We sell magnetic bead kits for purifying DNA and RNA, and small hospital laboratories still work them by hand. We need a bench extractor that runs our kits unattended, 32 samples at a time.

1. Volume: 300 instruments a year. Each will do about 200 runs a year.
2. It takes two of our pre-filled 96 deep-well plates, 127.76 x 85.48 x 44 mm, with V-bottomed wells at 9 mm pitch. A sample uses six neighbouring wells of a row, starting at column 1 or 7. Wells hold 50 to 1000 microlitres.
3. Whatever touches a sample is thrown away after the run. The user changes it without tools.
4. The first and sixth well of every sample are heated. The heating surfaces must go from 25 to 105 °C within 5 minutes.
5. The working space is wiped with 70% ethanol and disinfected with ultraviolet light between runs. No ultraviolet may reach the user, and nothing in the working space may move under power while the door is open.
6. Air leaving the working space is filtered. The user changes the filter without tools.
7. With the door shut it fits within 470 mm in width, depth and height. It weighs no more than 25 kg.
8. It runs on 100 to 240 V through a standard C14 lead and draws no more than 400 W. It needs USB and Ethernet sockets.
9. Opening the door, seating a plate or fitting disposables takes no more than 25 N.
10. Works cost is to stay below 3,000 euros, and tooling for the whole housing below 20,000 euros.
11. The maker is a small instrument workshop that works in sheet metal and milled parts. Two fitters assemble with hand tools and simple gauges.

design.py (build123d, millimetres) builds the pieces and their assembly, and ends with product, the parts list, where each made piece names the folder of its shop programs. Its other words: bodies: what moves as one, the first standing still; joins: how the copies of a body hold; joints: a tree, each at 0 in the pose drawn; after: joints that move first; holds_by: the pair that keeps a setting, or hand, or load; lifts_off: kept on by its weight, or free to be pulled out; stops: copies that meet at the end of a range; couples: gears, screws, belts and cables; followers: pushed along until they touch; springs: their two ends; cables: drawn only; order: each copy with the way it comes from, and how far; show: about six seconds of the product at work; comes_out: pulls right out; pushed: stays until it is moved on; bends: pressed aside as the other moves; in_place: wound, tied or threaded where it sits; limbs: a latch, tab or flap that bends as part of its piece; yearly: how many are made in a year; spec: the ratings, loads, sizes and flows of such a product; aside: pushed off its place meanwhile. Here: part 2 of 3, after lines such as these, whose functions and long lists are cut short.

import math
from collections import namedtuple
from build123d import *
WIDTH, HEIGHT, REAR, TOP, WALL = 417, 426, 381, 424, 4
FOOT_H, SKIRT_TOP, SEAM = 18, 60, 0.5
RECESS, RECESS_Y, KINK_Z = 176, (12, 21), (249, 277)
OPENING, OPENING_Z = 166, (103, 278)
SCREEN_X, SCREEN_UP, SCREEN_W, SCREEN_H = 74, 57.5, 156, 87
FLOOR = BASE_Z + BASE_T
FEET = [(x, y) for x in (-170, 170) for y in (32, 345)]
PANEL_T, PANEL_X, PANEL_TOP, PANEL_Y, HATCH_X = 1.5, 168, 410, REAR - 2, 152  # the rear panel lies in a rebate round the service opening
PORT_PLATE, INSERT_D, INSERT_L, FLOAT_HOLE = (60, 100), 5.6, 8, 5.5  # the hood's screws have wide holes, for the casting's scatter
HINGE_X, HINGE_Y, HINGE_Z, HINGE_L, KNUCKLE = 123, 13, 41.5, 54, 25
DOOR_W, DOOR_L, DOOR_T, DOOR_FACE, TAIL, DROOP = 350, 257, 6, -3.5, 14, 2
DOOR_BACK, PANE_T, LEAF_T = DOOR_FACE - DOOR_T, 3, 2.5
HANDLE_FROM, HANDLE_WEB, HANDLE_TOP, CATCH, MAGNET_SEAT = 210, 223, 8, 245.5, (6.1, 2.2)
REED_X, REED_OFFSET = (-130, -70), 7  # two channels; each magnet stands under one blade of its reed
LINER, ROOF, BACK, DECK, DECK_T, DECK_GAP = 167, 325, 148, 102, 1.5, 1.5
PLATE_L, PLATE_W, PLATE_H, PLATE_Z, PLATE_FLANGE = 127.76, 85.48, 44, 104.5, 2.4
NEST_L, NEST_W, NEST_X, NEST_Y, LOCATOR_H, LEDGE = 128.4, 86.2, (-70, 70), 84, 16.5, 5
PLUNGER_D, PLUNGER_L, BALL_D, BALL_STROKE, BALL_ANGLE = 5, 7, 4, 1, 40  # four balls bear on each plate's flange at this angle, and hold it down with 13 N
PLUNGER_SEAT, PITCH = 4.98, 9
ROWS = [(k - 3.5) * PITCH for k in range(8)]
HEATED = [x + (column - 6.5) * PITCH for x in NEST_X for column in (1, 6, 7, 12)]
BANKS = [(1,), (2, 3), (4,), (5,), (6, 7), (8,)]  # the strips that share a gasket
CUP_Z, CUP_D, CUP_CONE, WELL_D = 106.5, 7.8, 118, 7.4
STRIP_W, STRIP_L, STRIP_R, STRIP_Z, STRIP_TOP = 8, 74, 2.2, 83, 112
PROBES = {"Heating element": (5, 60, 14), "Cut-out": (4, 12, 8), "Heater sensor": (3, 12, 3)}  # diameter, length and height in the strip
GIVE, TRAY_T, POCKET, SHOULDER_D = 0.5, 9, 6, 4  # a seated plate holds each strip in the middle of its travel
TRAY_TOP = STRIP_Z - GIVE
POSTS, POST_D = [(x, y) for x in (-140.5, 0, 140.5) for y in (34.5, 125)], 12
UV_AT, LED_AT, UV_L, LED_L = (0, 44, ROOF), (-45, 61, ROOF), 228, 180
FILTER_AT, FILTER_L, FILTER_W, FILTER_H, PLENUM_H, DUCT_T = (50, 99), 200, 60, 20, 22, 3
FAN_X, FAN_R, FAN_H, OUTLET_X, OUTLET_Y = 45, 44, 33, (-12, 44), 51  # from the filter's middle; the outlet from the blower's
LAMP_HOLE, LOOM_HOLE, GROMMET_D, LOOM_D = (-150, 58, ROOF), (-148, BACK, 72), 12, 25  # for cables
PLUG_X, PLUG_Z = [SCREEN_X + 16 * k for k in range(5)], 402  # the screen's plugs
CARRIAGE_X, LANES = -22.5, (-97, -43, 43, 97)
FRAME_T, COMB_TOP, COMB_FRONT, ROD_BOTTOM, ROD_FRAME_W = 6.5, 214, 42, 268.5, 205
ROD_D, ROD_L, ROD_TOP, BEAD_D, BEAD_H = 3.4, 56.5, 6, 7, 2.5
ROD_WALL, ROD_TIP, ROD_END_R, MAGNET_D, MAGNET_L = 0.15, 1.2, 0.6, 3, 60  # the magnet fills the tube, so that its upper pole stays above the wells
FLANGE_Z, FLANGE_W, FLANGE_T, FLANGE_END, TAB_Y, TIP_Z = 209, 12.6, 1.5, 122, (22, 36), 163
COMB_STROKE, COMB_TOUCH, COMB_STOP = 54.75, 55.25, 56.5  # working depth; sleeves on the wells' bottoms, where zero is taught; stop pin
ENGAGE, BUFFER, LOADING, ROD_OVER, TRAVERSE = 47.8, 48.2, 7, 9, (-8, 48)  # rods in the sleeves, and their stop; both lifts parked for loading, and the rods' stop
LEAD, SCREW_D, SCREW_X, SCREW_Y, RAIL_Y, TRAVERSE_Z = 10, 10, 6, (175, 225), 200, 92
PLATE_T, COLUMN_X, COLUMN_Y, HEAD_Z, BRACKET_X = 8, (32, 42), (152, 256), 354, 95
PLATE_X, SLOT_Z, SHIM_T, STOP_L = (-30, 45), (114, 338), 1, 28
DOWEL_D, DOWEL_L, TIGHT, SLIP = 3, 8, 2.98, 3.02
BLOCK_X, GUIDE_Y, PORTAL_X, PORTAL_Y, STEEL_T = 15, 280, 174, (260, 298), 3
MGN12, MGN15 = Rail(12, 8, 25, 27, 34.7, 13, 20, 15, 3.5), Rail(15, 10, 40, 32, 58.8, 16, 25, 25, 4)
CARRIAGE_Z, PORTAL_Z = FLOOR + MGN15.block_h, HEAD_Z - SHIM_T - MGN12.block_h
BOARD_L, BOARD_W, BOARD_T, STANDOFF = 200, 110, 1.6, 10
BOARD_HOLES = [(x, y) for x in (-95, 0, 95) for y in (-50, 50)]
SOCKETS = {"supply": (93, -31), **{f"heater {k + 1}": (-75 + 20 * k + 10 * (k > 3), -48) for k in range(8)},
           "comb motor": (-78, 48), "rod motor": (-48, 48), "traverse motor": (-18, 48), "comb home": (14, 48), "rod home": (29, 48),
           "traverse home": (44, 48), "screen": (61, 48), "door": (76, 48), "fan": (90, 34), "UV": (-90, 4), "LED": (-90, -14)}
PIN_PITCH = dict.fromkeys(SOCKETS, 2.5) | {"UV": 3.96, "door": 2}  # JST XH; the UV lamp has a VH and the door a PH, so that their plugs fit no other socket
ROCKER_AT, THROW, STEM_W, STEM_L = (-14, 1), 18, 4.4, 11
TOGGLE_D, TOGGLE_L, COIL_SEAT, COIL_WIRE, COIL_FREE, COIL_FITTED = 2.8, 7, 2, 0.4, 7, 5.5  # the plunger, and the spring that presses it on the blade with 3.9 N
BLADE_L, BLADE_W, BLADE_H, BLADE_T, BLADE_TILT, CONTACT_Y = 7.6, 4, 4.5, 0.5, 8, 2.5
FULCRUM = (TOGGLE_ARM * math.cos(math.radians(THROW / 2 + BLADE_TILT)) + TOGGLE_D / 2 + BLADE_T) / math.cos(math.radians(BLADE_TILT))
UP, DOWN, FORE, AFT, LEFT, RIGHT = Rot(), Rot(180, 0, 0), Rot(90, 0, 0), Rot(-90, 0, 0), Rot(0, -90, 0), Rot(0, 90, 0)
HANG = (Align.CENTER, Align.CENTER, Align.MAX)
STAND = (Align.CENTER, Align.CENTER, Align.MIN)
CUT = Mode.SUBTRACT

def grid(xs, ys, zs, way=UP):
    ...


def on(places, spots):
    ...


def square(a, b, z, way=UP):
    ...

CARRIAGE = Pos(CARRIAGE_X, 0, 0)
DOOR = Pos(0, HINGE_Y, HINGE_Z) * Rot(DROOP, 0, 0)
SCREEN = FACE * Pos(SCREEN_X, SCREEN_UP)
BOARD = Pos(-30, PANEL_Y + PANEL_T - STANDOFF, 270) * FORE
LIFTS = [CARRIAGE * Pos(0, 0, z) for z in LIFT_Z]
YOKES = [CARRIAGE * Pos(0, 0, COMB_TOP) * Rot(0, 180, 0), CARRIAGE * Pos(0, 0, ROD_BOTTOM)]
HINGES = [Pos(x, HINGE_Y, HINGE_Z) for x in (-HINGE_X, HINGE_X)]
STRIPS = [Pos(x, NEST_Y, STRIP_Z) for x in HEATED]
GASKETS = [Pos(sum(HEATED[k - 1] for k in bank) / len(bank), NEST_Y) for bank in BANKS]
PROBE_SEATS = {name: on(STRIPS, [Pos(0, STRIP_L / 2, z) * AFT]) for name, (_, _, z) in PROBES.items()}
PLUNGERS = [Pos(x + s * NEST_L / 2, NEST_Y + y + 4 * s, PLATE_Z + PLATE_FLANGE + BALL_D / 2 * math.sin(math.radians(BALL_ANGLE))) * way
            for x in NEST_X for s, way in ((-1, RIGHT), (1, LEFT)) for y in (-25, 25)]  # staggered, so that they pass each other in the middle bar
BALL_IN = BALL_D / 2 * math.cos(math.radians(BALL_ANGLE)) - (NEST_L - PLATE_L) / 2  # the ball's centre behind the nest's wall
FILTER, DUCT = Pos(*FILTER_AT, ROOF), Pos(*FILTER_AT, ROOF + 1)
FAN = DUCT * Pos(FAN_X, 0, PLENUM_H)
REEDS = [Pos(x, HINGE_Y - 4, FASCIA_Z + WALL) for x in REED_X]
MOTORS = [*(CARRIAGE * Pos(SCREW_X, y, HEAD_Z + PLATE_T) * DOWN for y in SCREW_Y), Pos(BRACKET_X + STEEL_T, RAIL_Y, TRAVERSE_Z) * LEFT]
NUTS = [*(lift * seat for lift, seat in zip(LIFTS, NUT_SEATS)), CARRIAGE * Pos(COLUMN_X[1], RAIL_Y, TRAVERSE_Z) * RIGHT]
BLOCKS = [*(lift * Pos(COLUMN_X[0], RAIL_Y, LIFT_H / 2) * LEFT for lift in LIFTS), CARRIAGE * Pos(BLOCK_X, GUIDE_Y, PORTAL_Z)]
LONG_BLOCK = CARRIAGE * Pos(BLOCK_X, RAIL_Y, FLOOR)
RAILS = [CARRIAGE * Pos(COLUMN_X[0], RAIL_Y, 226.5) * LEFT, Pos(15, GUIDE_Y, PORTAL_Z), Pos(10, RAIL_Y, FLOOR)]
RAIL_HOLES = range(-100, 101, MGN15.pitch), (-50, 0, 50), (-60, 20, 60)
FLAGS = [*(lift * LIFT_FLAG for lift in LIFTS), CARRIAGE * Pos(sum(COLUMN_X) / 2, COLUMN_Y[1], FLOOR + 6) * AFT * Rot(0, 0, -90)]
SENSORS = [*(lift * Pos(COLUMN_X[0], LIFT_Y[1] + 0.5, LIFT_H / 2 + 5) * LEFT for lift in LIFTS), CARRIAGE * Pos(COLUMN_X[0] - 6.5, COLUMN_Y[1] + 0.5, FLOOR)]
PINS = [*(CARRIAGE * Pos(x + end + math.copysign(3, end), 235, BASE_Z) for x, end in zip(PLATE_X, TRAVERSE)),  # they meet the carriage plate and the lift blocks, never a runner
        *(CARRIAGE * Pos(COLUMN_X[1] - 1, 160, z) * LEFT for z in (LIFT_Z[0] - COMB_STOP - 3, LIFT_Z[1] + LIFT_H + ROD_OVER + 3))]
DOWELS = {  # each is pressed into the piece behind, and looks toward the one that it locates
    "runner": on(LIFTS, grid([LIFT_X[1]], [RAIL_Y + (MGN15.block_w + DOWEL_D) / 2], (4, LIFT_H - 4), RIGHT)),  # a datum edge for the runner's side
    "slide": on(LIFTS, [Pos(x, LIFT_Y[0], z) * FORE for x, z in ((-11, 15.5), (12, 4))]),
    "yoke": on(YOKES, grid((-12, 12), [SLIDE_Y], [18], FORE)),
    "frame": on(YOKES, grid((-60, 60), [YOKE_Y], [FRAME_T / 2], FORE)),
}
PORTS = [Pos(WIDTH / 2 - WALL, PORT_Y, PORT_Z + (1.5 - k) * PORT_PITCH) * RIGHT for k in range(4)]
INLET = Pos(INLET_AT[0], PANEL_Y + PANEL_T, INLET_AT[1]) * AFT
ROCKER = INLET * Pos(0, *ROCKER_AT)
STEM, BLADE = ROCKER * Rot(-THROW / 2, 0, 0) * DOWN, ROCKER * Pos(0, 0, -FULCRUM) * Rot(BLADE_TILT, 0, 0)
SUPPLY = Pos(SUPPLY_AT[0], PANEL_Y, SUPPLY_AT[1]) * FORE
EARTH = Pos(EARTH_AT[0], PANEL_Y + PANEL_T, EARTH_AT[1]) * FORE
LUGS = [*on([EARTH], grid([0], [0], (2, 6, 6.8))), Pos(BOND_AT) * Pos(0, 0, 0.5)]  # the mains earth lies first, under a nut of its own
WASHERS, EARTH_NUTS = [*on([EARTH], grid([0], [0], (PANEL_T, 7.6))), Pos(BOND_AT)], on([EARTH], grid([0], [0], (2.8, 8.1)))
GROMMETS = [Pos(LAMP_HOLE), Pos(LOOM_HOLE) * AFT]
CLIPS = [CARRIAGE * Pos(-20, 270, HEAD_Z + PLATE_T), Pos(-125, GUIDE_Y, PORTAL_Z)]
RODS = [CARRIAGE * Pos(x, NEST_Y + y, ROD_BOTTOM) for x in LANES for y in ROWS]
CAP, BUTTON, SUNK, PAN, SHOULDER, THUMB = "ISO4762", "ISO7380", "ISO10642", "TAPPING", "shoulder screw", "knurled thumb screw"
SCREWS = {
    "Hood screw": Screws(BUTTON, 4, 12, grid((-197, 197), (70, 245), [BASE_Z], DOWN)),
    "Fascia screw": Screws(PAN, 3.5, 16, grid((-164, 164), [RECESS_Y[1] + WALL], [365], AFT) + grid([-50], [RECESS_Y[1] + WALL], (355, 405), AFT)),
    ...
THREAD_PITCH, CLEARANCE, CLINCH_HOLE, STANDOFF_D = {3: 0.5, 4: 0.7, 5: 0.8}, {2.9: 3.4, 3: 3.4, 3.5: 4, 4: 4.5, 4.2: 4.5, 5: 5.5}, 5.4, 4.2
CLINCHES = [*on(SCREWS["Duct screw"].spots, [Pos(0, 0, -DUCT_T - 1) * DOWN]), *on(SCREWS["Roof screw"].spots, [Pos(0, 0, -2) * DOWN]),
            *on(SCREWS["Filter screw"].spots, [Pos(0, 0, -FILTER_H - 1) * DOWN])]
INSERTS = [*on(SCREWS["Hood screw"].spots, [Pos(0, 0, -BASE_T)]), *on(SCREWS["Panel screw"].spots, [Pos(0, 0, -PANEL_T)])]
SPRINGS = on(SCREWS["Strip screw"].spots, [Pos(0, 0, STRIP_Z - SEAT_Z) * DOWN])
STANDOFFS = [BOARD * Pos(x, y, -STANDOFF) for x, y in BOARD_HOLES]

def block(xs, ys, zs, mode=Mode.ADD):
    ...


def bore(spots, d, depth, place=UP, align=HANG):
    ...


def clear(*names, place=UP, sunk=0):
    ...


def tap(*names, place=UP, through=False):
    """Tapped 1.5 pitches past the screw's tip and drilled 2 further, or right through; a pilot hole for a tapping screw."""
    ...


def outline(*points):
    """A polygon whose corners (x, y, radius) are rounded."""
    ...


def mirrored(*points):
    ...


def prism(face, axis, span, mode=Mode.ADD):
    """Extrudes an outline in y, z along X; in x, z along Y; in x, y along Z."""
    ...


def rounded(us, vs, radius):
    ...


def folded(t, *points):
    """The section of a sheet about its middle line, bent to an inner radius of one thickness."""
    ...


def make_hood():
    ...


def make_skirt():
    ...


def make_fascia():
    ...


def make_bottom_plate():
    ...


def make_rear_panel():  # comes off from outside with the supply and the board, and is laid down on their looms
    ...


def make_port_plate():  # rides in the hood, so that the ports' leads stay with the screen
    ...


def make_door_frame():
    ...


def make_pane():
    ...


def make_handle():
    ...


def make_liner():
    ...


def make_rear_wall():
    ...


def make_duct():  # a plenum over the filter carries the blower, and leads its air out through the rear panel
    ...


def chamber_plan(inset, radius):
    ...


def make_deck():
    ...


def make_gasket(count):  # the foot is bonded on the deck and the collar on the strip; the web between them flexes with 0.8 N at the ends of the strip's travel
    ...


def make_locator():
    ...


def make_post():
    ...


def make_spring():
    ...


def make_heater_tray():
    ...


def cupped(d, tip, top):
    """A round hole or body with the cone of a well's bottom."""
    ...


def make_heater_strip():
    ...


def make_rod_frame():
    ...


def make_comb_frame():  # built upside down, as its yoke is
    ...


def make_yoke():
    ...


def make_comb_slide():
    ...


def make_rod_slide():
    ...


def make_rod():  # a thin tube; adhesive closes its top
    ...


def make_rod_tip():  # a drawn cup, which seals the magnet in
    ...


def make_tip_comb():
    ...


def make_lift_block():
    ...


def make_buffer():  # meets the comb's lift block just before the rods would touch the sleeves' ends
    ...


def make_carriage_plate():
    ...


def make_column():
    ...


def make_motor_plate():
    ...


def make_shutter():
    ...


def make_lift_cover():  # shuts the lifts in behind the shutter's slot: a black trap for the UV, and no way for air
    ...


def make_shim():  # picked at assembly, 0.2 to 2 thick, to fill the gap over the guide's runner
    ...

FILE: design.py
def make_portal():
    foot, beam = FLOOR + STEEL_T / 2, PORTAL_Z - STEEL_T / 2
    with BuildPart() as p:
        prism(folded(STEEL_T, (-PORTAL_X - 25, foot), (-PORTAL_X, foot), (-PORTAL_X, beam), (PORTAL_X, beam), (PORTAL_X, foot), (PORTAL_X + 25, foot)), "Y", PORTAL_Y)
        clear("Portal screw")
        tap("Guide rail screw", "Clip screw")
    return p.part


def make_motor_bracket():
    x, foot = BRACKET_X + STEEL_T / 2, FLOOR + STEEL_T / 2
    with BuildPart() as p:
        prism(folded(STEEL_T, (x + 30, foot), (x, foot), (x, TRAVERSE_Z + 23)), "Y", (RAIL_Y - 33, RAIL_Y + 33))
        bore(MOTORS[2:], 23, STEEL_T, align=STAND)
        bore(SCREWS["Traverse screw"].spots, 4, STEEL_T)  # wide, so that the motor is set in line with its nut
        clear("Bracket screw")
    return p.part


def make_flag():
    with BuildPart() as p:
        prism(rounded((0, 39), (-5, 5), 1), "Z", (0, 1))
        clear("Flag screw", place=FLAGS[0])
    return p.part


def make_comb_flag():  # its blade darkens the sensor from home to the top of the travel
    low = 5 - BUFFER - ROD_OVER - 3
    with BuildPart() as p:
        prism(outline((0, 5, 1), (0, low, 1), (9, low, 1), (9, -5, 1), (39, -5, 1), (39, 5, 1)), "Z", (0, 1))
        clear("Flag screw", place=FLAGS[0])
    return p.part


def make_controller():
    with BuildPart() as p:
        Box(BOARD_L, BOARD_W, BOARD_T, align=STAND)
        with Locations(*BOARD_HOLES):
            Hole(1.6)
    return p.part


# Bought parts
def make_screw(kind, d, length):
    head_d, head_h = {CAP: (1.5 * d + 1, d), BUTTON: (1.9 * d, 0.55 * d), SUNK: (2.24 * d, 0), PAN: (1.9 * d, 0.8 * d)}[kind]
    head = {CAP: [(head_d / 2, 0), (head_d / 2, head_h, 0.1 * d)], SUNK: [(head_d / 2, 0)]}.get(kind, [(head_d / 2, 0), (head_d / 2, 0.3 * head_h), (0.25 * head_d, head_h)])
    with BuildPart() as p:
        revolve(Plane.XZ * outline((0, -length), (d / 2, -length), (d / 2, -0.62 * d * (kind == SUNK)), *head, (0, head_h)), Axis.Z)
        with BuildSketch(Plane.XY.offset(head_h)):
            RegularPolygon(0.4 * d, 6)
        extrude(amount=-0.4 * d, mode=CUT)
    return p.part


def make_round(hole, *steps):
    """Stacked cylinders (d, z0, z1) with a hole through them."""
    with BuildPart() as p:
        for d, z0, z1 in steps:
            with Locations((0, 0, z0)):
                Cylinder(d / 2, z1 - z0, align=STAND)
        if hole:
            Hole(hole / 2)
    return p.part


def make_foot():
    with BuildPart() as p:
        revolve(Plane.XZ * outline((0, 0), (11, 0, 1.5), (12.5, FOOT_H), (2.5, FOOT_H), (2.5, FLOOR - 0.5), (0, FLOOR - 0.5)), Axis.Z)
    return p.part


def make_hinge():
    with BuildPart() as p:
        block((-HINGE_L / 2, HINGE_L / 2), (0, 15), (FLOOR - HINGE_Z, FLOOR + LEAF_T - HINGE_Z))
        Cylinder(3.5, HINGE_L, rotation=(0, 90, 0))
        block((-KNUCKLE / 2 - 0.3, KNUCKLE / 2 + 0.3), (-4, 4.5), (-4, 6), CUT)
        Cylinder(1.75, HINGE_L, rotation=(0, 90, 0))
        clear("Hinge screw", place=HINGES[0])
    return p.part


def make_hinge_leaf():
    with BuildPart() as p:
        block((-HINGE_L / 2, HINGE_L / 2), (-17, -1), (DOOR_BACK - LEAF_T, DOOR_BACK))
        block((-KNUCKLE / 2, KNUCKLE / 2), (-3.4, -1), (DOOR_BACK, 0))
        Cylinder(3.5, KNUCKLE, rotation=(0, 90, 0))
        Cylinder(1.75, KNUCKLE, rotation=(0, 90, 0), mode=CUT)
        clear("Leaf screw", place=DOOR * Pos(HINGE_X, 0))
    return p.part


def make_screen():
    with BuildPart() as p:
        block((-83, 83), (-50, 50), (-16, -WALL - SEAM))
        block((SEAM - SCREEN_W / 2, SCREEN_W / 2 - SEAM), (SEAM - SCREEN_H / 2, SCREEN_H / 2 - SEAM), (-16, -2))
        with Locations(*square(172, 80, -13)):
            Box(12, 8, 1.5, align=HANG)
        clear("Screen screw", place=SCREEN)
    return p.part


def make_plate():
    z, round_top = PLATE_Z, STRIP_TOP + 2
    with BuildPart() as p:
        prism(rounded((-PLATE_L / 2, PLATE_L / 2), (-PLATE_W / 2, PLATE_W / 2), 3.2), "Z", (z, z + PLATE_FLANGE))
        prism(rounded((-62.5, 62.5), (-41.4, 41.4), 2), "Z", (z, z + PLATE_H))
        block((-61.3, 61.3), (-40.2, 40.2), (z, z + PLATE_H - 1.2), CUT)
        with Locations(*grid((-56.5, 56.5), [0], [z])):  # notches in the skirt
            Box(5, PLATE_W, 3.5, align=STAND, mode=CUT)
        block((-6 * PITCH - 0.4, 6 * PITCH + 0.4), (-4 * PITCH - 0.4, 4 * PITCH + 0.4), (round_top, z + PLATE_H))
        with GridLocations(PITCH, PITCH, 12, 8):
            add(cupped(WELL_D, CUP_Z, round_top))
            add(cupped(WELL_D - 0.8, CUP_Z + 0.6, round_top + 1), mode=CUT)
            with Locations((0, 0, z + PLATE_H)):
                Box(8.2, 8.2, z + PLATE_H - round_top - 0.8, align=HANG, mode=CUT)
    return p.part


def make_probe(name):
    d, length, _ = PROBES[name]
    return make_round(0, (d, -length, 0))


def make_plunger():
    with BuildPart() as p:
        Cylinder(PLUNGER_D / 2, PLUNGER_L, align=HANG)
        Hole(BALL_D / 2 + 0.05, PLUNGER_L - 1)
    return p.part


def make_deck_seal():  # a U round the deck's edge, drawn 0.3 into the walls; it stands level with the sill
    with BuildPart() as p:
        prism(chamber_plan(-0.3, 0.5), "Z", (DECK - DECK_T - 1, OPENING_Z[0]))
        prism(chamber_plan(DECK_GAP + 3, 1), "Z", (DECK - DECK_T - 1, OPENING_Z[0]), CUT)
        prism(chamber_plan(DECK_GAP, 1), "Z", (DECK - DECK_T, DECK), CUT)
    return p.part


def make_rod_magnet():
    with BuildPart() as p:
        Cylinder(MAGNET_D / 2, MAGNET_L, align=STAND)
        fillet(p.edges().filter_by(GeomType.CIRCLE), ROD_END_R - ROD_WALL)
    return p.part


def make_rod_bead():  # the adhesive round a row of rods, which cures while a fixture holds their tips
    with BuildPart() as p:
        block((-ROD_D / 2 - 0.5, ROD_D / 2 + 0.5), (ROWS[0], ROWS[-1]), (-0.6, 0))
        with Locations(*grid([0], ROWS, [0])):
            Cone(ROD_D / 2 + 0.2, BEAD_D / 2, BEAD_H, align=HANG)
            Hole(ROD_D / 2)
    return p.part


def make_dowel():
    with BuildPart() as p:
        Cylinder(DOWEL_D / 2, DOWEL_L, align=STAND)
        chamfer(p.edges().filter_by(GeomType.CIRCLE), 0.3)
    return p.part


def rail_section(r, play=0):
    w, top = r.w / 2 + play, r.h + play
    return mirrored((w, 0), (w, r.h - 4), (w - 1, r.h - 3), (w, r.h - 2), (w, top))


def make_rail(r, length, first):
    with BuildPart() as p:
        prism(rail_section(r), "X", (-length / 2, length / 2))
        with Locations(*grid([first + x for x in range(0, int(length / 2 - first), r.pitch)], [0], [r.h])):
            CounterBoreHole(1.75, 3, 4.5)
    return p.part


def make_block(r):
    with BuildPart() as p:
        block((-r.block_l / 2, r.block_l / 2), (-r.block_w / 2, r.block_w / 2), (r.block_h / 4, r.block_h))
        prism(rail_section(r, 0.03), "X", (-r.block_l / 2, r.block_l / 2), CUT)
        bore(square(r.along, r.across, r.block_h), 3, r.tapped)
    return p.part


def make_motor():
    with BuildPart() as p:
        Box(42, 42, 48, align=HANG)
        chamfer(p.edges().filter_by(Axis.Z), 4)
        Cylinder(11, 2, align=STAND)
        bore([Pos(0, 0, 2)], 8, 42)
        bore(square(31, 31, 0), 3, 4.5)
    return p.part


LIFT_SCREW_L, TRAVERSE_SCREW_L = 255, 100


def make_lead_screw(length):  # its end runs free, so that only motor and nut guide it
    return make_round(0, (7.95, -40, 2.1), (SCREW_D, 2.1, length))


def make_lead_nut():
    with BuildPart() as p:
        add(make_round(SCREW_D, (25, 0, 3.5), (13, -12, 0)))
        bore(SCREWS["Nut screw"].spots[:2], 4, 3.5, NUTS[0])
    return p.part


def make_sensor():
    with BuildPart() as p:
        Box(6.5, 25, 3, align=STAND)
        Box(6.5, 13, 12, align=STAND)
        block((-4, 4), (-2.5, 2.5), (4, 12), CUT)
        clear("Sensor screw", place=SENSORS[0])
    return p.part


def make_fan():
    with BuildPart() as p:
        Cylinder(FAN_R, FAN_H, align=STAND)
        block(OUTLET_X, (0, OUTLET_Y), (0, FAN_H))
        with Locations(*on([FAN.inverse()], SCREWS["Fan screw"].spots)):
            Cylinder(7.5, 3, align=HANG)
        with Locations((0, 0, 2)):
            Cylinder(FAN_R - 2, FAN_H - 4, align=STAND, mode=CUT)
        block((OUTLET_X[0] + 2, OUTLET_X[1] - 2.5), (0, OUTLET_Y), (2, FAN_H - 2), CUT)
        bore([UP], 58, 2, align=STAND)
        with Locations((0, 0, FAN_H - 2)):  # the wheel
            Cylinder(16, 20, align=HANG)
            with PolarLocations(32, 12):
                Box(8, 1, FAN_H - 6, align=HANG)
        clear("Fan screw", place=FAN)
    return p.part


def make_filter():
    with BuildPart() as p:
        prism(rounded((-FILTER_L / 2, FILTER_L / 2), (-FILTER_W / 2, FILTER_W / 2), 4), "Z", (-FILTER_H, 0))
        clear("Filter screw", place=FILTER)
    return p.part


def make_uv_fitting():
    with BuildPart() as p:
        Box(UV_L, 20, 12, align=HANG)
        with Locations(*grid((-110, 110), [0], [0])):
            Box(8, 18, 30, align=HANG)
        prism(mirrored((1.6, -30), (0.8, -27), (1.2, -25.5), (1.2, -18.5)), "X", (-112, 112), CUT)  # G5 holders
        tap("Lamp screw", place=Pos(UV_AT))
    return p.part


def make_uv_tube():
    with BuildPart() as p:
        Cylinder(7.75, 211.6, rotation=(0, 90, 0))
        Box(223, 2.4, 7)
    return p.part


def make_led_bar():
    with BuildPart() as p:
        Box(LED_L, 12, 10, align=HANG)
        tap("Lamp screw", place=Pos(LED_AT))
    return p.part


def make_supply():
    with BuildPart() as p:
        Box(215, 115, 30, align=STAND)
        block((92, 107.5), (-45, 45), (14, 30), CUT)  # terminal strip
        tap("Supply screw", place=SUPPLY)
    return p.part


def make_port(mouth_l, mouth_w):
    """A keystone coupler, which snaps into the panel from inside."""
    with BuildPart() as p:
        block((-7.2, 7.2), (-9.55, 9.55), (-28, 1.2))
        block((-8.5, 8.5), (-11, 11), (-PANEL_T - 2, -PANEL_T))
        prism(mirrored((10.05, 0), (9.55, 1.2)), "X", (-4, 4))
        block((-mouth_w / 2, mouth_w / 2), (-mouth_l / 2, mouth_l / 2), (-10, 1.2), CUT)
    return p.part


def make_inlet():
    floor, contact = -FULCRUM - 1.5, -FULCRUM - CONTACT_Y * math.tan(math.radians(BLADE_TILT))
    with BuildPart() as p:
        block((-13.6, 13.6), (-23.6, 23.6), (-28, 0))
        block((-15.5, 15.5), (-25, 25), (0, 2))
        prism(mirrored((14.3, -PANEL_T), (13.6, -PANEL_T - 4)), "Y", (-8, 8))  # barbs
        block((-12.2, 12.2), (4, 20.5), (-16, 2), CUT)  # C14
        with Locations(*[(x, y, -16) for x, y in ((-7, 14), (7, 14), (0, 10))]):
            Box(2, 4, 13, align=STAND)
        block((-8.2, 8.2), (-20, -8), (-2.5, 2), CUT)  # for the rocker
        prism(Pos(ROCKER_AT) * mirrored((0.1, -FULCRUM), (0.8, floor), (CONTACT_Y - 1, floor), (CONTACT_Y, contact), (CONTACT_Y + 1, floor), (5, floor), (5, 0)),
              "X", (-3, 3), CUT)  # the toggle's chamber; fulcrum, fixed contact and rest are drawn as one with the body
        with Locations(INLET.inverse() * ROCKER):
            Cylinder(1, 18, rotation=(0, 90, 0))
    return p.part


def make_rocker():
    with BuildPart() as p:
        prism(outline((-5, -2), (0, -3.3), (5, -3.5), (5, 2), (0, 2), (-5, 4)), "X", (-8, 8))
        with Locations(ROCKER.inverse() * STEM):
            Box(STEM_W, STEM_W, STEM_L, align=STAND)
        bore([STEM * Pos(0, 0, STEM_L)], TOGGLE_D + 0.1, STEM_L - COIL_SEAT, ROCKER)
        Cylinder(1.02, 18, rotation=(0, 90, 0), mode=CUT)
    return p.part


def make_switch_plunger():
    r = TOGGLE_D / 2
    with BuildPart() as p:
        Cylinder(r, TOGGLE_L - r, align=STAND)
        with Locations((0, 0, TOGGLE_L - r)):
            Sphere(r, arc_size1=0, align=STAND)
    return p.part


def make_contact_blade():  # a see-saw, which snaps onto the fixed contact as the plunger passes its fulcrum
    y, z = (BLADE_L - BLADE_T) / 2, BLADE_T / 2
    with BuildPart() as p:
        prism(folded(BLADE_T, (-y, BLADE_H), (-y, z), (y, z), (y, BLADE_H)), "X", (-BLADE_W / 2, BLADE_W / 2))
    return p.part


def make_grommet(hole):
    return make_round(hole - 3, (hole + 3, -1.5, 0), (hole, 0, 1), (hole + 3, 1, 2.5))


def make_clip():
    with BuildPart() as p:
        block((-4.5, 14), (-4, 4), (0, 1.5))
        Box(9, 8, 9, align=STAND)
        bore([Pos(0, 4, 4.5) * AFT], 6, 8)
        clear("Clip screw", place=CLIPS[0])
    return p.part


def make_strip_screw():
    shoulder = TRAY_T + 2 * GIVE
    with BuildPart() as p:
        add(make_round(0, (3, -SCREWS["Strip screw"].length, 0), (SHOULDER_D, 0, shoulder), (7, shoulder, shoulder + 3)))
        with BuildSketch(Plane.XY.offset(shoulder + 3)):
            RegularPolygon(1.2, 6)
        extrude(amount=-1.5, mode=CUT)
    return p.part


def screws(name):
    shape = make_screw(*SCREWS[name][:3])
    return [spot * shape for spot in SCREWS[name].spots]


def each(places, shape):
    return [place * shape for place in places]


if __name__ == "__main__":
    assembly = Compound(children=[
        Location() * make_bottom_plate(),  # Bottom plate-1
        Location() * make_skirt(),  # Skirt-1
        Location() * make_hood(),  # Hood-1
        Location() * make_fascia(),  # Fascia-1
        Location() * make_rear_panel(),  # Rear panel-1
        Location() * make_port_plate(),  # Port plate-1
        *each(INSERTS, make_round(4, (INSERT_D, -INSERT_L, 0))),  # Insert
        *each([Pos(at) for at in FEET], make_foot()),  # Foot
        SCREEN * make_screen(),  # Touchscreen-1
        *each(REEDS, Box(28, 14, 6, align=STAND)),  # Reed switch
        Pos(0, RECESS_Y[1], HINGE_Z + CATCH) * AFT * make_round(0, (6, 0, 3)),  # Catch magnet-1
        *each(HINGES, make_hinge()),  # Hinge
        *each([DOOR * Pos(x, 0) for x in (-HINGE_X, HINGE_X)], make_hinge_leaf()),  # Hinge leaf
        DOOR * make_door_frame(),  # Door frame-1
        DOOR * make_pane(),  # Pane-1
        DOOR * make_handle(),  # Handle-1
        DOOR * Pos(0, -CATCH, HANDLE_TOP - MAGNET_SEAT[1]) * make_round(0, (6, 0, 2)),  # Door magnet-1
        *each([DOOR * Pos(x + REED_OFFSET, 3 - DOOR_L, -2.5) * AFT for x in REED_X], make_round(0, (8, 0, 3))),  # Reed magnet
        Location() * make_liner(),  # Liner-1
        Location() * make_rear_wall(),  # Rear wall-1
        Location() * make_deck(),  # Deck-1
        Location() * make_deck_seal(),  # Deck seal-1
        Location() * make_locator(),  # Locator-1
        *each(PLUNGERS, make_plunger()),  # Plunger
        *each(on(PLUNGERS, [Pos(0, 0, -BALL_IN)]), Sphere(BALL_D / 2)),  # Plunger ball
        *each([Pos(*at, FLOOR) for at in POSTS], make_post()),  # Post
        *each([Pos(*at, TRAY_TOP) for at in POSTS], make_round(3.2, (10, 0, DECK - DECK_T - TRAY_TOP))),  # Spacer
        *each(SPRINGS, make_spring()),  # Heater spring

        Location() * make_heater_tray(),  # Heater tray-1
        *each(STRIPS, make_heater_strip()),  # Heater strip
        *each(PROBE_SEATS["Heating element"], make_probe("Heating element")),  # Heating element
        *each(PROBE_SEATS["Cut-out"], make_probe("Cut-out")),  # Cut-out
        *each(PROBE_SEATS["Heater sensor"], make_probe("Heater sensor")),  # Heater sensor
        *each([at for at, bank in zip(GASKETS, BANKS) if len(bank) == 1], make_gasket(1)),  # Gasket
        *each([at for at, bank in zip(GASKETS, BANKS) if len(bank) == 2], make_gasket(2)),  # Double gasket
        *each([Pos(x, NEST_Y) for x in NEST_X], make_plate()),  # Deep-well plate
        FILTER * make_filter(),  # HEPA filter-1
        FAN * make_fan(),  # Fan-1
        DUCT * make_duct(),  # Duct-1
        Pos(UV_AT) * make_uv_fitting(),  # UV fitting-1
        Pos(UV_AT) * Pos(0, 0, -22) * make_uv_tube(),  # UV lamp-1
        Pos(LED_AT) * make_led_bar(),  # LED bar-1
        YOKES[0] * make_comb_frame(),  # Comb frame-1
        YOKES[1] * make_rod_frame(),  # Rod frame-1
        *each(YOKES, make_yoke()),  # Yoke
        CARRIAGE * make_comb_slide(),  # Comb slide-1
        CARRIAGE * make_rod_slide(),  # Rod slide-1
        *each(RODS, make_rod()),  # Rod
        *each(on(RODS, [Pos(0, 0, -ROD_L)]), make_rod_tip()),  # Rod tip
        *each(on(RODS, [Pos(0, 0, ROD_WALL - ROD_L)]), make_rod_magnet()),  # Rod magnet
        *each([CARRIAGE * Pos(x, NEST_Y, ROD_BOTTOM) for x in LANES], make_rod_bead()),  # Rod adhesive
        *each(on(sum(DOWELS.values(), []), [Pos(0, 0, -DOWEL_L / 2)]), make_dowel()),  # Dowel
        *each([CARRIAGE * Pos(x, 0) for x in LANES], make_tip_comb()),  # Tip comb
        *each(LIFTS, make_lift_block()),  # Lift block
        LIFTS[1] * make_buffer(),  # Buffer-1
        CARRIAGE * make_carriage_plate(),  # Carriage plate-1
        CARRIAGE * make_column(),  # Column-1
        CARRIAGE * make_motor_plate(),  # Motor plate-1
        CARRIAGE * make_shutter(),  # Shutter-1
        CARRIAGE * make_lift_cover(),  # Lift cover-1
        BLOCKS[2] * make_shim(),  # Shim-1
        Location() * make_portal(),  # Portal-1
        Location() * make_motor_bracket(),  # Motor bracket-1
        RAILS[0] * make_rail(MGN15, 250, RAIL_HOLES[0][0]),  # Lift rail-1
        *each(BLOCKS[:2], make_block(MGN15)),  # Lift runner
        RAILS[1] * make_rail(MGN12, 125, RAIL_HOLES[1][0]),  # Guide rail-1
        BLOCKS[2] * make_block(MGN12),  # Guide runner-1
        RAILS[2] * make_rail(MGN15, 160, RAIL_HOLES[2][0]),  # Base rail-1
        LONG_BLOCK * make_block(MGN15),  # Base runner-1
        *each(MOTORS[:2], make_motor()),  # Lift motor
        *each(MOTORS[:2], make_lead_screw(LIFT_SCREW_L)),  # Lift spindle
        MOTORS[2] * make_motor(),  # Traverse motor-1
        MOTORS[2] * make_lead_screw(TRAVERSE_SCREW_L),  # Traverse spindle-1
        *each(NUTS, make_lead_nut()),  # Lead nut
        *each(PINS, make_round(3.6, (6, 0, STOP_L))),  # Stop pin
        FLAGS[0] * make_comb_flag(),  # Comb flag-1
        *each(FLAGS[1:], make_flag()),  # Flag
        *each(SENSORS, make_sensor()),  # Home sensor
        BOARD * make_controller(),  # Controller-1
        *each(STANDOFFS, make_round(3, (STANDOFF_D, 0, STANDOFF))),  # Standoff
        *each(CLINCHES, make_round(4, (7.9, 0, 2), (CLINCH_HOLE, -0.9, 0))),  # Clinch nut
        SUPPLY * make_supply(),  # Power supply-1
        INLET * make_inlet(),  # Mains inlet-1
        ROCKER * make_rocker(),  # Rocker-1
        STEM * Pos(0, 0, COIL_SEAT) * make_round(TOGGLE_D - 2 * COIL_WIRE, (TOGGLE_D, 0, COIL_FITTED)),  # Switch spring-1
        STEM * Pos(0, 0, COIL_SEAT + COIL_FITTED) * make_switch_plunger(),  # Switch plunger-1
        BLADE * make_contact_blade(),  # Contact blade-1
        EARTH * make_round(0, (4, 0, 15)),  # Earth stud-1
        *each(LUGS, make_round(4.3, (9, 0, 0.8))),  # Earth lug
        *each(WASHERS, make_round(4.3, (8, 0, 0.5))),  # Toothed washer
        *each(EARTH_NUTS, extrude(RegularPolygon(4.04, 6) - Circle(2), 3.2)),  # Earth nut
        GROMMETS[0] * make_grommet(GROMMET_D),  # Grommet-1
        GROMMETS[1] * make_grommet(LOOM_D),  # Loom grommet-1
        *each(CLIPS, make_clip()),  # Cable clip
        PORTS[0] * make_port(8.5, 7.8),  # USB-B socket-1
        *each(PORTS[1:3], make_port(12.5, 5.1)),  # USB-A socket
        PORTS[3] * make_port(11.9, 10),  # Ethernet socket-1
        *screws("Hood screw"),  # Hood screw
        *screws("Fascia screw"),  # Fascia screw
        *screws("Screen screw"),  # Screen screw
        *screws("Hinge screw"),  # Hinge screw
        *screws("Leaf screw"),  # Leaf screw
        *screws("Handle screw"),  # Handle screw
        *screws("Post screw"),  # Post screw
        *screws("Locator screw"),  # Locator screw
        *each(SCREWS["Strip screw"].spots, make_strip_screw()),  # Strip screw
        *screws("Liner screw"),  # Liner screw
        *screws("Wall screw"),  # Wall screw
        *screws("Roof screw"),  # Roof screw
        *screws("Fan screw"),  # Fan screw
        *screws("Duct screw"),  # Duct screw
        *each(SCREWS["Filter screw"].spots, make_round(0, (4, -SCREWS["Filter screw"].length, 0), (8, 0, 6), (16, 6, 9.5))),  # Filter screw
        *screws("Lamp screw"),  # Lamp screw
        *screws("Frame screw"),  # Frame screw
        *screws("Yoke screw"),  # Yoke screw
        *screws("Slide screw"),  # Slide screw
        *screws("Buffer screw"),  # Buffer screw
        *screws("Lift screw"),  # Lift screw
        *screws("Guide screw"),  # Guide screw
        *screws("Carriage screw"),  # Carriage screw
        *screws("Column screw"),  # Column screw
        *screws("Head screw"),  # Head screw
        *screws("Lift rail screw"),  # Lift rail screw
        *screws("Guide rail screw"),  # Guide rail screw
        *screws("Base rail screw"),  # Base rail screw
        *screws("Motor screw"),  # Motor screw
        *screws("Traverse screw"),  # Traverse screw
        *screws("Nut screw"),  # Nut screw
        *screws("Flag screw"),  # Flag screw
        *screws("Sensor screw"),  # Sensor screw
        *screws("Shutter screw"),  # Shutter screw
        *screws("Cover screw"),  # Cover screw
        *screws("Clip screw"),  # Clip screw
        *screws("Portal screw"),  # Portal screw
        *screws("Bracket screw"),  # Bracket screw
        *screws("Panel screw"),  # Panel screw
        *screws("Supply screw"),  # Supply screw
        *screws("Earth screw"),  # Earth screw
        *screws("Board screw"),  # Board screw
    ])


def copies(name, *numbers):
    """The copies with these numbers; of a set of screws, all if none is named."""
    return [f"{name}-{k}" for k in numbers or range(1, len(SCREWS[name].spots) + 1)]


def upto(name, count):
    return copies(name, *range(1, count + 1))


def put(what, way=(0, 0, 1), travel=30):
    return {"put": what if isinstance(what, list) else [what], "from": list(way), "travel": travel}


def along(spot):
    return [round(v, 4) for v in Plane(spot).z_dir]


def drive(name, *numbers):
    return put(copies(name, *numbers), along(SCREWS[name].spots[min(numbers or [1]) - 1]), SCREWS[name].length + 0.5)


def point(place, x=0, y=0, z=0):
    return [round(v, 2) for v in (place * Pos(x, y, z)).position]


def made(name, material, finish, **more):
    return {name: {"folder": name.lower().replace(" ", "_"), "material": material, "finish": finish, **more}}


def bought(name, what, finish, grams, **more):
    return {name: {"bought": what, "finish": finish, "grams": grams, **more}}


def thread(male, d, pitch, start, end):
    return {"male": male, "d": d, "pitch": pitch, "from": start, "to": end}


def tapped(name, place, start, end, *numbers):
    """The threads that a set of screws finds in a bought part, between two depths under their heads."""
    s = SCREWS[name]
    return [thread(False, s.d, THREAD_PITCH[s.d], *(point(place.inverse() * s.spots[k], z=-z) for z in (start, end))) for k in numbers]


def cable(d, finish, start, *via, end, body="frame", riding=1):
    """From one terminal to another, each a place whose z points along the wire. So many of its first points ride on the body."""
    points = [start.position, *map(Vector, via), end.position]
    ways = [along(start), *([round(v, 2) for v in (c - a).normalized()] for a, c in zip(points, points[2:])), along(end * DOWN)]
    return {"d": d, "finish": f"{finish} plastic", "through": [[body if k < riding else "frame", point(Pos(at)), way] for k, (at, way) in enumerate(zip(points, ways))]}


def leads(place, cores=2):
    return [place * Pos(1.1 * (k - (cores - 1) / 2), 0) for k in range(cores)]


def to_board(name, starts, *via, **more):
    """Wires side by side, one to each pin of the socket of that name."""
    socket, pitch = BOARD * Pos(*SOCKETS[name], BOARD_T), PIN_PITCH[name]
    return [cable(1, "black", start, *(Vector(at) + (0.8 * s, 0.8 * s, 0) for at in via), point(socket, pitch * s, 0, 24), end=socket * Pos(pitch * s, 0), **more)
            for start, s in ((start, k - (len(starts) - 1) / 2) for k, start in enumerate(starts))]


def from_carriage(name, starts, lane, *via):
    """High-flex wires, held by both clips, with a loop for the traverse between them."""
    return to_board(name, starts, *via, *[point(CLIPS[0], 0, s, 3 + lane) for s in (-14, 0, 14)], (-70, 295, 392), (-110, 245, 385),
                    *[point(CLIPS[1], 0, s, 3 + lane) for s in (-22, 0, 22)], body="carriage", riding=len(via) + 4)


def heater_wires(k, body):
    """The element in series with its cut-out, and the sensor."""
    element, cut_out, sensor = (leads(seats[k - 1]) for seats in PROBE_SEATS.values())
    x = HEATED[k - 1]
    return [cable(1, "black", cut_out[1], point(cut_out[1], 0, -3, 5), end=element[1], body=body, riding=3),
            *to_board(f"heater {k}", [cut_out[0], element[0], *sensor], (x, 134, 90), (x, 140, 74), (LOOM_HOLE[0] + 14, 138, 68 + k),
                      *[point(GROMMETS[1], 0, 4.5 - k, s) for s in (-5, 0, 20)], (-125, 250, 72), (-100, 320, 85), body=body)]


def to_screen(k, d, start, *via):
    x = PLUG_X[k]
    return cable(d, "black", start, *via, *[(x, y, PLUG_Z) for y in (270, 50, RECESS_Y[1] + 2)], end=SCREEN * Pos(x - SCREEN_X, 38, -16) * DOWN)


def terminal(k):
    return SUPPLY * Pos(100, 9.5 * (k - 3), 14)


def act(name, joint, start, end, grip, at, by, *curve):
    return {"act": name, "joint": joint, "from": start, "to": end, "grip": grip, "at": at, "hold": "Bottom plate-1", "by": by, "curve": list(curve), "source": "worked"}


def dowels(name, k):
    """The pair of that joint on the first or second lift."""
    first = 4 * list(DOWELS).index(name) + 2 * k
    return copies("Dowel", first - 1, first)


def lift_parts(k):
    return [f"{name}-{k}" for name in ("Lift block", "Lift runner", "Lead nut", "Yoke")] + [c for name in DOWELS for c in dowels(name, k)] + [
        f"{name}-{(k - 1) * count + i + 1}" for name, count in (("Frame screw", 4), ("Yoke screw", 3), ("Slide screw", 2), ("Lift screw", 4), ("Nut screw", 2), ("Flag screw", 2)) for i in range(count)]


ALU, STAINLESS, RESIN, WHITE, SATIN = "aluminium 6061-T6", "stainless steel 304", "cast polyurethane", "#f1f1f5 paint", "aluminium"
LIFT_MOTOR, TRAVERSE_MOTOR = (f"NEMA 17 stepper motor 24 V 1.5 A 0.5 N m with lead screw Tr10x10 (P2) x {length}" for length in (LIFT_SCREW_L, TRAVERSE_SCREW_L))
HINGE, MAINS = "friction barrel hinge 54 x 7, 0.6 N m", f"IEC C14 mains inlet 250 V with 4 A fuse and rocker switch 5 N (coil spring 2.6 N/mm, free length {COIL_FREE}), snap-in"
TOGGLE = ["Switch plunger-1", "Contact blade-1"]
RAIL_NAMES = "linear guide MGN15H x 250, two runners", "linear guide MGN12C x 125", "linear guide MGN15H x 160"
PLUNGER = "ball spring plunger 5 x 7, press-in, stainless, ball 4, stroke 1, 3.3 to 6.8 N"
TURN = 360 / LEAD
PARKED = {"rod motor": LOADING * TURN, "comb motor": LOADING * TURN}  # one position for changing plates and combs
BANK_GASKETS = ["Gasket-1", "Double gasket-1", "Gasket-2", "Gasket-3", "Double gasket-2", "Gasket-4"]
BANK_OF = {k: f"heater {n + 1}" for n, bank in enumerate(BANKS) for k in bank}
LIFT_FLAGS = "Comb flag-1", "Flag-1"
OUT, IN, BELOW = (0, -1, 0), (0, 1, 0), (0, 0, -1)
DOOR_OUT = along(DOOR * FORE)
SHUT = -90 - DROOP
POLES = [INLET * Pos(x, y, -28) * DOWN for x, y in ((-7, -14), (7, -14), (0, 10))]  # live and neutral behind fuse and switch; earth
TAGS, SENSOR_LEADS = on(LUGS, [Pos(0, -4, 0.4) * FORE]), Pos(-3.25, 4.5, 1.5) * LEFT
DOOR_GRIP, DOOR_BY = point(DOOR, 0, -CATCH, -10), [["Hinge leaf-1", "Hinge-1"], "friction hinges", "Catch magnet-1", "Door magnet-1"]
COMB_GRIP, COMB_BY = point(CARRIAGE, LANES[0], TAB_Y[0] + 6, FLANGE_Z - 4), [["Tip comb-1", "Comb frame-1"], "tongue 1"]
PLATE_GRIP, PLATE_LIFT = [NEST_X[0], NEST_Y, PLATE_Z + PLATE_H - 6], 13
PLATE_RIM = point(CARRIAGE, sum(LANES[:2]) / 2, NEST_Y + ROWS[0] - 7, PLATE_Z + PLATE_H)  # pressed home between two combs
PLATE_BY = [["Deep-well plate-1", "Locator-1"], *[["Deep-well plate-1", c] for c in upto("Plunger ball", 4)], *upto("Heater spring", 8), "springs of the bought plungers"]

product = {
    "name": "Magnetic rod nucleic acid extractor, 32 samples",
    "yearly": 300,
    "pieces": {
        **made("Hood", RESIN, WHITE), **made("Fascia", RESIN, WHITE), **made("Skirt", RESIN, "#a6a9b0 paint"),
        **made("Bottom plate", ALU, SATIN), **made("Rear panel", "galvanised steel DX51D", "black paint"), **made("Port plate", "steel DC01", "black paint"),
        **made("Door frame", ALU, SATIN), **made("Handle", "aluminium 6063-T6", "#00b8dc paint"), **made("Duct", RESIN, "black plastic"),
        **made("Pane", "PC", "#44424e plastic"),
        **made("Liner", STAINLESS, "stainless steel"), **made("Rear wall", STAINLESS, "stainless steel"), **made("Deck", STAINLESS, "stainless steel"),
        **made("Shutter", STAINLESS, "stainless steel"), **made("Flag", STAINLESS, "stainless steel"), **made("Comb flag", STAINLESS, "stainless steel"),
        **made("Lift cover", "steel DC01", "black paint"), **made("Shim", STAINLESS, "stainless steel"),
        **made("Locator", ALU, SATIN), **made("Post", "stainless steel 303", "stainless steel"), **made("Heater spring", STAINLESS, "stainless steel"),
        **made("Heater tray", "GPO-3 laminate", "grey plastic"), **made("Heater strip", ALU, SATIN),
        **made("Gasket", "silicone", "grey rubber"), **made("Double gasket", "silicone", "grey rubber"),
        **made("Comb frame", ALU, SATIN), **made("Rod frame", ALU, SATIN), **made("Yoke", ALU, SATIN), **made("Comb slide", ALU, SATIN), **made("Rod slide", ALU, SATIN),
        **made("Rod", "stainless steel 316", "stainless steel"), **made("Rod tip", "stainless steel 316", "stainless steel"),
        **made("Tip comb", "PP medical", "#dfe3e8 plastic", flexible=True),
        **made("Lift block", ALU, "black anodised aluminium"), **made("Buffer", ALU, SATIN), **made("Carriage plate", ALU, SATIN), **made("Column", ALU, SATIN), **made("Motor plate", ALU, SATIN),
        **made("Portal", "mild steel S235", "black paint"), **made("Motor bracket", "mild steel S235", "black paint"), **made("Controller", "FR4", "black plastic"),
        **bought("Deep-well plate", "96 deep-well plate 2.2 ml, V bottom, SBS", "#dfe3e8 plastic", 90, material="PP medical"),  # the user's; it drives the strips and the balls back as it seats
        **bought("Foot", "rubber foot 25 x 18 with M5 steel stud", "black rubber", 18, threads=[thread(True, 5, 0.8, [0, 0, FLOOR - 0.5], [0, 0, FOOT_H])]),
        **bought("Touchscreen", "7 inch touchscreen computer 24 V 6 W", "#86b4e8 plastic", 380),
        **bought("Reed switch", "reed switch 28 x 14 x 6, self-adhesive", "black plastic", 5),
        **bought("Hinge", HINGE, "stainless steel", 22), **bought("Hinge leaf", HINGE, "stainless steel", 24),
        **bought("Heating element", "cartridge heater 5 x 60, 24 V 22 W", "stainless steel", 6),
        **bought("Cut-out", "thermal fuse 150 C 2 A, sleeved, 4 x 12", "white plastic", 0.5), **bought("Heater sensor", "NTC temperature sensor 10k, 3 x 12", "stainless steel", 0.4),
        **bought("Plunger", PLUNGER, "stainless steel", 0.5), **bought("Plunger ball", PLUNGER, "chrome", 0.26), **bought("Spacer", "round aluminium spacer 10 x 18, bore 3.2", SATIN, 3.4),
        **bought("Deck seal", "silicone U edge profile for 1.5 sheet, joined to a ring", "black rubber", 14, material="silicone"),
        **bought("Rod magnet", "magnet rod 3 x 60, NdFeB N42SH (150 C), magnetised along its axis", "chrome", 3.2), **bought("Rod adhesive", "epoxy adhesive, dispensed", "#a9ad9c plastic", 0.4),
        **bought("Insert", "knurled brass insert M4 x 8, for bonding", "brass", 0.8, threads=[thread(False, 4, 0.7, [0, 0, 0], [0, 0, -INSERT_L])]),
        **bought("HEPA filter", "HEPA H13 filter cassette 200 x 60 x 20 with gasket, 0.13 m2 of medium", "white plastic", 70),
        **bought("Fan", "centrifugal blower fan 97 x 94 x 33, 24 V 12 W, 400 Pa, 14 l/s", "black plastic", 170),  # 6 l/s through the clean filter, 4 through a loaded one
        **bought("UV fitting", "G5 lamp fitting with 24 V ballast, 6 W", "white plastic", 90, threads=tapped("Lamp screw", Pos(UV_AT), 1, 6.75, 0, 1)),
        **bought("UV lamp", "UVC lamp G6T5 6 W", "clear", 25),
        **bought("LED bar", "white LED light bar 24 V 3 W", "white plastic", 35, threads=tapped("Lamp screw", Pos(LED_AT), 1, 6.75, 2, 3)),
        **bought("Lift rail", RAIL_NAMES[0], "steel", 265), **bought("Guide rail", RAIL_NAMES[1], "steel", 80), **bought("Base rail", RAIL_NAMES[2], "steel", 170),
        **bought("Lift runner", RAIL_NAMES[0], "steel", 92, threads=tapped("Lift screw", BLOCKS[0], 31.5, 31.5 + MGN15.tapped, *range(4))),
        **bought("Guide runner", RAIL_NAMES[1], "steel", 34, threads=tapped("Guide screw", BLOCKS[2], 5, 5 + MGN12.tapped, *range(4))),
        **bought("Base runner", RAIL_NAMES[2], "steel", 92, threads=tapped("Carriage screw", LONG_BLOCK, 5, 5 + MGN15.tapped, *range(4))),
        **bought("Lift motor", LIFT_MOTOR, "black paint", 340, threads=tapped("Motor screw", MOTORS[0], 4.5, 9, *range(4))),
        **bought("Traverse motor", TRAVERSE_MOTOR, "black paint", 340, threads=tapped("Traverse screw", MOTORS[2], 3, 7.5, *range(4))),
        **bought("Lift spindle", LIFT_MOTOR, "blackened steel", 170, threads=[thread(True, SCREW_D, 2, [0, 0, LIFT_SCREW_L], [0, 0, 2.1])]),
        **bought("Traverse spindle", TRAVERSE_MOTOR, "blackened steel", 75, threads=[thread(True, SCREW_D, 2, [0, 0, TRAVERSE_SCREW_L], [0, 0, 2.1])]),
        **bought("Lead nut", "flanged lead nut Tr10x10 (P2), acetal", "black plastic", 4, threads=[thread(False, SCREW_D, 2, [0, 0, 3.5], [0, 0, -12])]),
        **bought("Stop pin", "slotted spring pin ISO 8752 6 x 28", "blackened steel", 3.8), **bought("Cable clip", "screw-mount cable clip 6", "black plastic", 0.6),
        **bought("Grommet", "rubber grommet for a 12 hole in 1 sheet, bore 9", "black rubber", 0.5, material="rubber"),
        **bought("Loom grommet", "rubber grommet for a 25 hole in 1 sheet, bore 22", "black rubber", 1.2, material="rubber"),
        **bought("Home sensor", "slotted optical sensor 5 V, 5 mm gap", "black plastic", 4),
        **bought("Power supply", "enclosed power supply 100-240 V to 24 V 320 W", "zinc steel", 900, threads=tapped("Supply screw", SUPPLY, 1.5, 7, *range(4))),
        **bought("Mains inlet", MAINS, "black plastic", 30), **bought("Rocker", MAINS, "black plastic", 1), **bought("Switch spring", MAINS, "steel", 0.07, material="spring steel"),
        **bought("Switch plunger", MAINS, "white plastic", 0.05, material="PA6 V0"), **bought("Contact blade", MAINS, "silver", 0.25, material="brass C260"),
        **bought("Earth lug", "ring terminal M4, tinned", "zinc steel", 0.4), **bought("Toothed washer", "toothed lock washer DIN 6798 M4", "zinc steel", 0.1),
        **bought("USB-B socket", "keystone coupler USB-B, snap-in", "steel", 9), **bought("USB-A socket", "keystone coupler USB-A, snap-in", "steel", 9),
        **bought("Ethernet socket", "keystone coupler RJ45, snap-in", "steel", 9),
        **{name: {"bought": what} for name, what in (("Catch magnet", "MAGNET 6x3"), ("Door magnet", "MAGNET 6x2"), ("Reed magnet", "MAGNET 8x3"), ("Dowel", "ISO2338 3x8"),
           ("Standoff", "STANDOFF M3x10"), ("Clinch nut", "CLINCH M4"), ("Earth stud", "STUD M4x15"), ("Earth nut", "ISO4032 M4"))},  # the liner's clinch nuts are the hardened kind for stainless sheet
        **{name: {"bought": f"{s.kind} {'M' * (s.kind != PAN)}{s.d}x{s.length}", "finish": "stainless steel"} for name, s in SCREWS.items()},
        **bought("Strip screw", "shoulder screw 4 x 10, M3 x 5", "stainless steel", 2, threads=[thread(True, 3, 0.5, [0, 0, 0], [0, 0, -5])]),
        **bought("Filter screw", "knurled thumb screw DIN 464 M4 x 25", "stainless steel", 10, threads=[thread(True, 4, 0.7, [0, 0, 0], [0, 0, -25])]),
    },
    "bodies": {
        "frame": ["Bottom plate-1"],
        "door": ["Door frame-1", "Pane-1", "Handle-1", "Door magnet-1", *upto("Reed magnet", 2), *upto("Hinge leaf", 2), *copies("Leaf screw"), *copies("Handle screw")],
        "carriage": ["Carriage plate-1", "Column-1", "Motor plate-1", "Shutter-1", "Lift rail-1", "Guide runner-1", "Base runner-1", "Lead nut-3", "Flag-2", "Cable clip-1", "Clip screw-1", "Lift cover-1", "Shim-1",
                     *upto("Lift motor", 2), *copies("Stop pin", 3, 4), *upto("Home sensor", 2), *upto("Sensor screw", 4), *copies("Nut screw", 5, 6), *copies("Flag screw", 5, 6),
                     *[c for name in ("Guide", "Carriage", "Column", "Head", "Lift rail", "Motor", "Shutter", "Cover") for c in copies(f"{name} screw")]],
        "comb lift": ["Comb frame-1", "Comb slide-1", LIFT_FLAGS[0], *lift_parts(1)],
        "rod lift": ["Rod frame-1", "Rod slide-1", "Buffer-1", "Buffer screw-1", LIFT_FLAGS[1], *lift_parts(2), *upto("Rod", 32), *upto("Rod tip", 32), *upto("Rod magnet", 32), *upto("Rod adhesive", 4)],
        "comb spindle": ["Lift spindle-1"], "rod spindle": ["Lift spindle-2"], "traverse spindle": ["Traverse spindle-1"],
        **{BANK_OF[bank[0]]: [*(f"{name}-{k}" for k in bank for name in ("Heater strip", *PROBES)), *(c for k in bank for c in copies("Strip screw", 2 * k - 1, 2 * k))]
           for bank in BANKS},  # the strips of a pair move as one
        **{f"ball {k}": [f"Plunger ball-{k}"] for k in range(1, 9)},
        "rocker": ["Rocker-1", "Switch spring-1"], "switch plunger": ["Switch plunger-1"], "contact blade": ["Contact blade-1"],
        **{f"plate {k}": [f"Deep-well plate-{k}"] for k in (1, 2)},
        **{f"tip comb {k}": [f"Tip comb-{k}"] for k in (1, 2, 3, 4)},
    },
    "joins": [
        ["Pane-1", "Door frame-1", "glue"],  # by elastic tape, drawn without its thickness
        ["UV lamp-1", "UV fitting-1", "snap"],  # its pins go up the slots, then it is given a quarter turn
        *[[c, "Hood-1", "glue"] for c in ("Catch magnet-1", "Port plate-1", *upto("Insert", 10))], *[[c, "Fascia-1", "glue"] for c in upto("Reed switch", 2)],
        *[[c, "Handle-1", "glue"] for c in ("Door magnet-1", *upto("Reed magnet", 2))], ["Grommet-1", "Liner-1", "snap"], ["Loom grommet-1", "Rear wall-1", "snap"],
        *[[c, "Rod frame-1", "glue"] for c in (*upto("Rod", 32), *upto("Rod adhesive", 4))],
        *[[f"{name}-{k}", f"Rod-{k}", join] for name, join in (("Rod tip", "weld"), ("Rod magnet", "glue")) for k in range(1, 33)],  # the tips by laser
        *[[f"{name}-{k}", f"Heater strip-{k}", "glue"] for name in PROBES for k in BANK_OF],
        *[[c, "Deck-1", "glue"] for c in BANK_GASKETS],  # with silicone adhesive
        *[[c, "Locator-1", "press"] for c in upto("Plunger", 8)], ["Deck seal-1", "Deck-1", "snap"],
        *[[c, piece, "press"] for k, slide in ((1, "Comb slide-1"), (2, "Rod slide-1"))
          for name, piece in zip(DOWELS, (f"Lift block-{k}", f"Lift block-{k}", slide, f"Yoke-{k}")) for c in dowels(name, k)],
        *[[c, "Bottom plate-1", "press"] for c in upto("Stop pin", 2)], *[[c, "Column-1", "press"] for c in copies("Stop pin", 3, 4)],
        *[[c, "Liner-1", "press"] for c in upto("Clinch nut", 8)], *[[c, "Rear panel-1", "press"] for c in (*upto("Standoff", 6), "Earth stud-1")],
        ["Mains inlet-1", "Rear panel-1", "snap"], *[[c, "Port plate-1", "snap"] for c in ("USB-B socket-1", *upto("USB-A socket", 2), "Ethernet socket-1")],
    ],
    "joints": [
        {"name": "door", "type": "hinge", "on": "frame", "moves": "door", "at": [0, HINGE_Y, HINGE_Z], "axis": [1, 0, 0], "range": [SHUT, 0], "holds_by": ["Hinge leaf-1", "Hinge-1"]},  # shut, the magnets hold it too
        {"name": "traverse", "type": "slide", "on": "frame", "moves": "carriage", "at": point(LONG_BLOCK), "axis": [1, 0, 0], "range": list(TRAVERSE)},
        {"name": "combs", "type": "slide", "on": "carriage", "moves": "comb lift", "at": point(BLOCKS[0]), "axis": [0, 0, 1], "range": [-COMB_TOUCH, BUFFER]},
        {"name": "rods", "type": "slide", "on": "carriage", "moves": "rod lift", "at": point(BLOCKS[1]), "axis": [0, 0, 1], "range": [-COMB_STROKE - BUFFER, ROD_OVER], "after": {"comb motor": -COMB_STROKE * TURN}},
        {"name": "traverse motor", "type": "hinge", "on": "frame", "moves": "traverse spindle", "at": point(MOTORS[2]), "axis": [-1, 0, 0], "range": [v * TURN for v in TRAVERSE]},
        {"name": "comb motor", "type": "hinge", "on": "carriage", "moves": "comb spindle", "at": point(MOTORS[0]), "axis": [0, 0, -1], "range": [-COMB_TOUCH * TURN, BUFFER * TURN]},
        {"name": "rod motor", "type": "hinge", "on": "carriage", "moves": "rod spindle", "at": point(MOTORS[1]), "axis": [0, 0, -1], "range": [(-COMB_STROKE - BUFFER) * TURN, ROD_OVER * TURN],
         "after": {"comb motor": -COMB_STROKE * TURN}},
        *[{"name": BANK_OF[bank[0]], "type": "slide", "on": "frame", "moves": BANK_OF[bank[0]], "at": point(at, z=STRIP_Z), "axis": [0, 0, 1], "range": [-GIVE, GIVE],
           "after": {f"plate {1 + (bank[0] > 4)}": PLATE_LIFT}} for at, bank in zip(GASKETS, BANKS)],
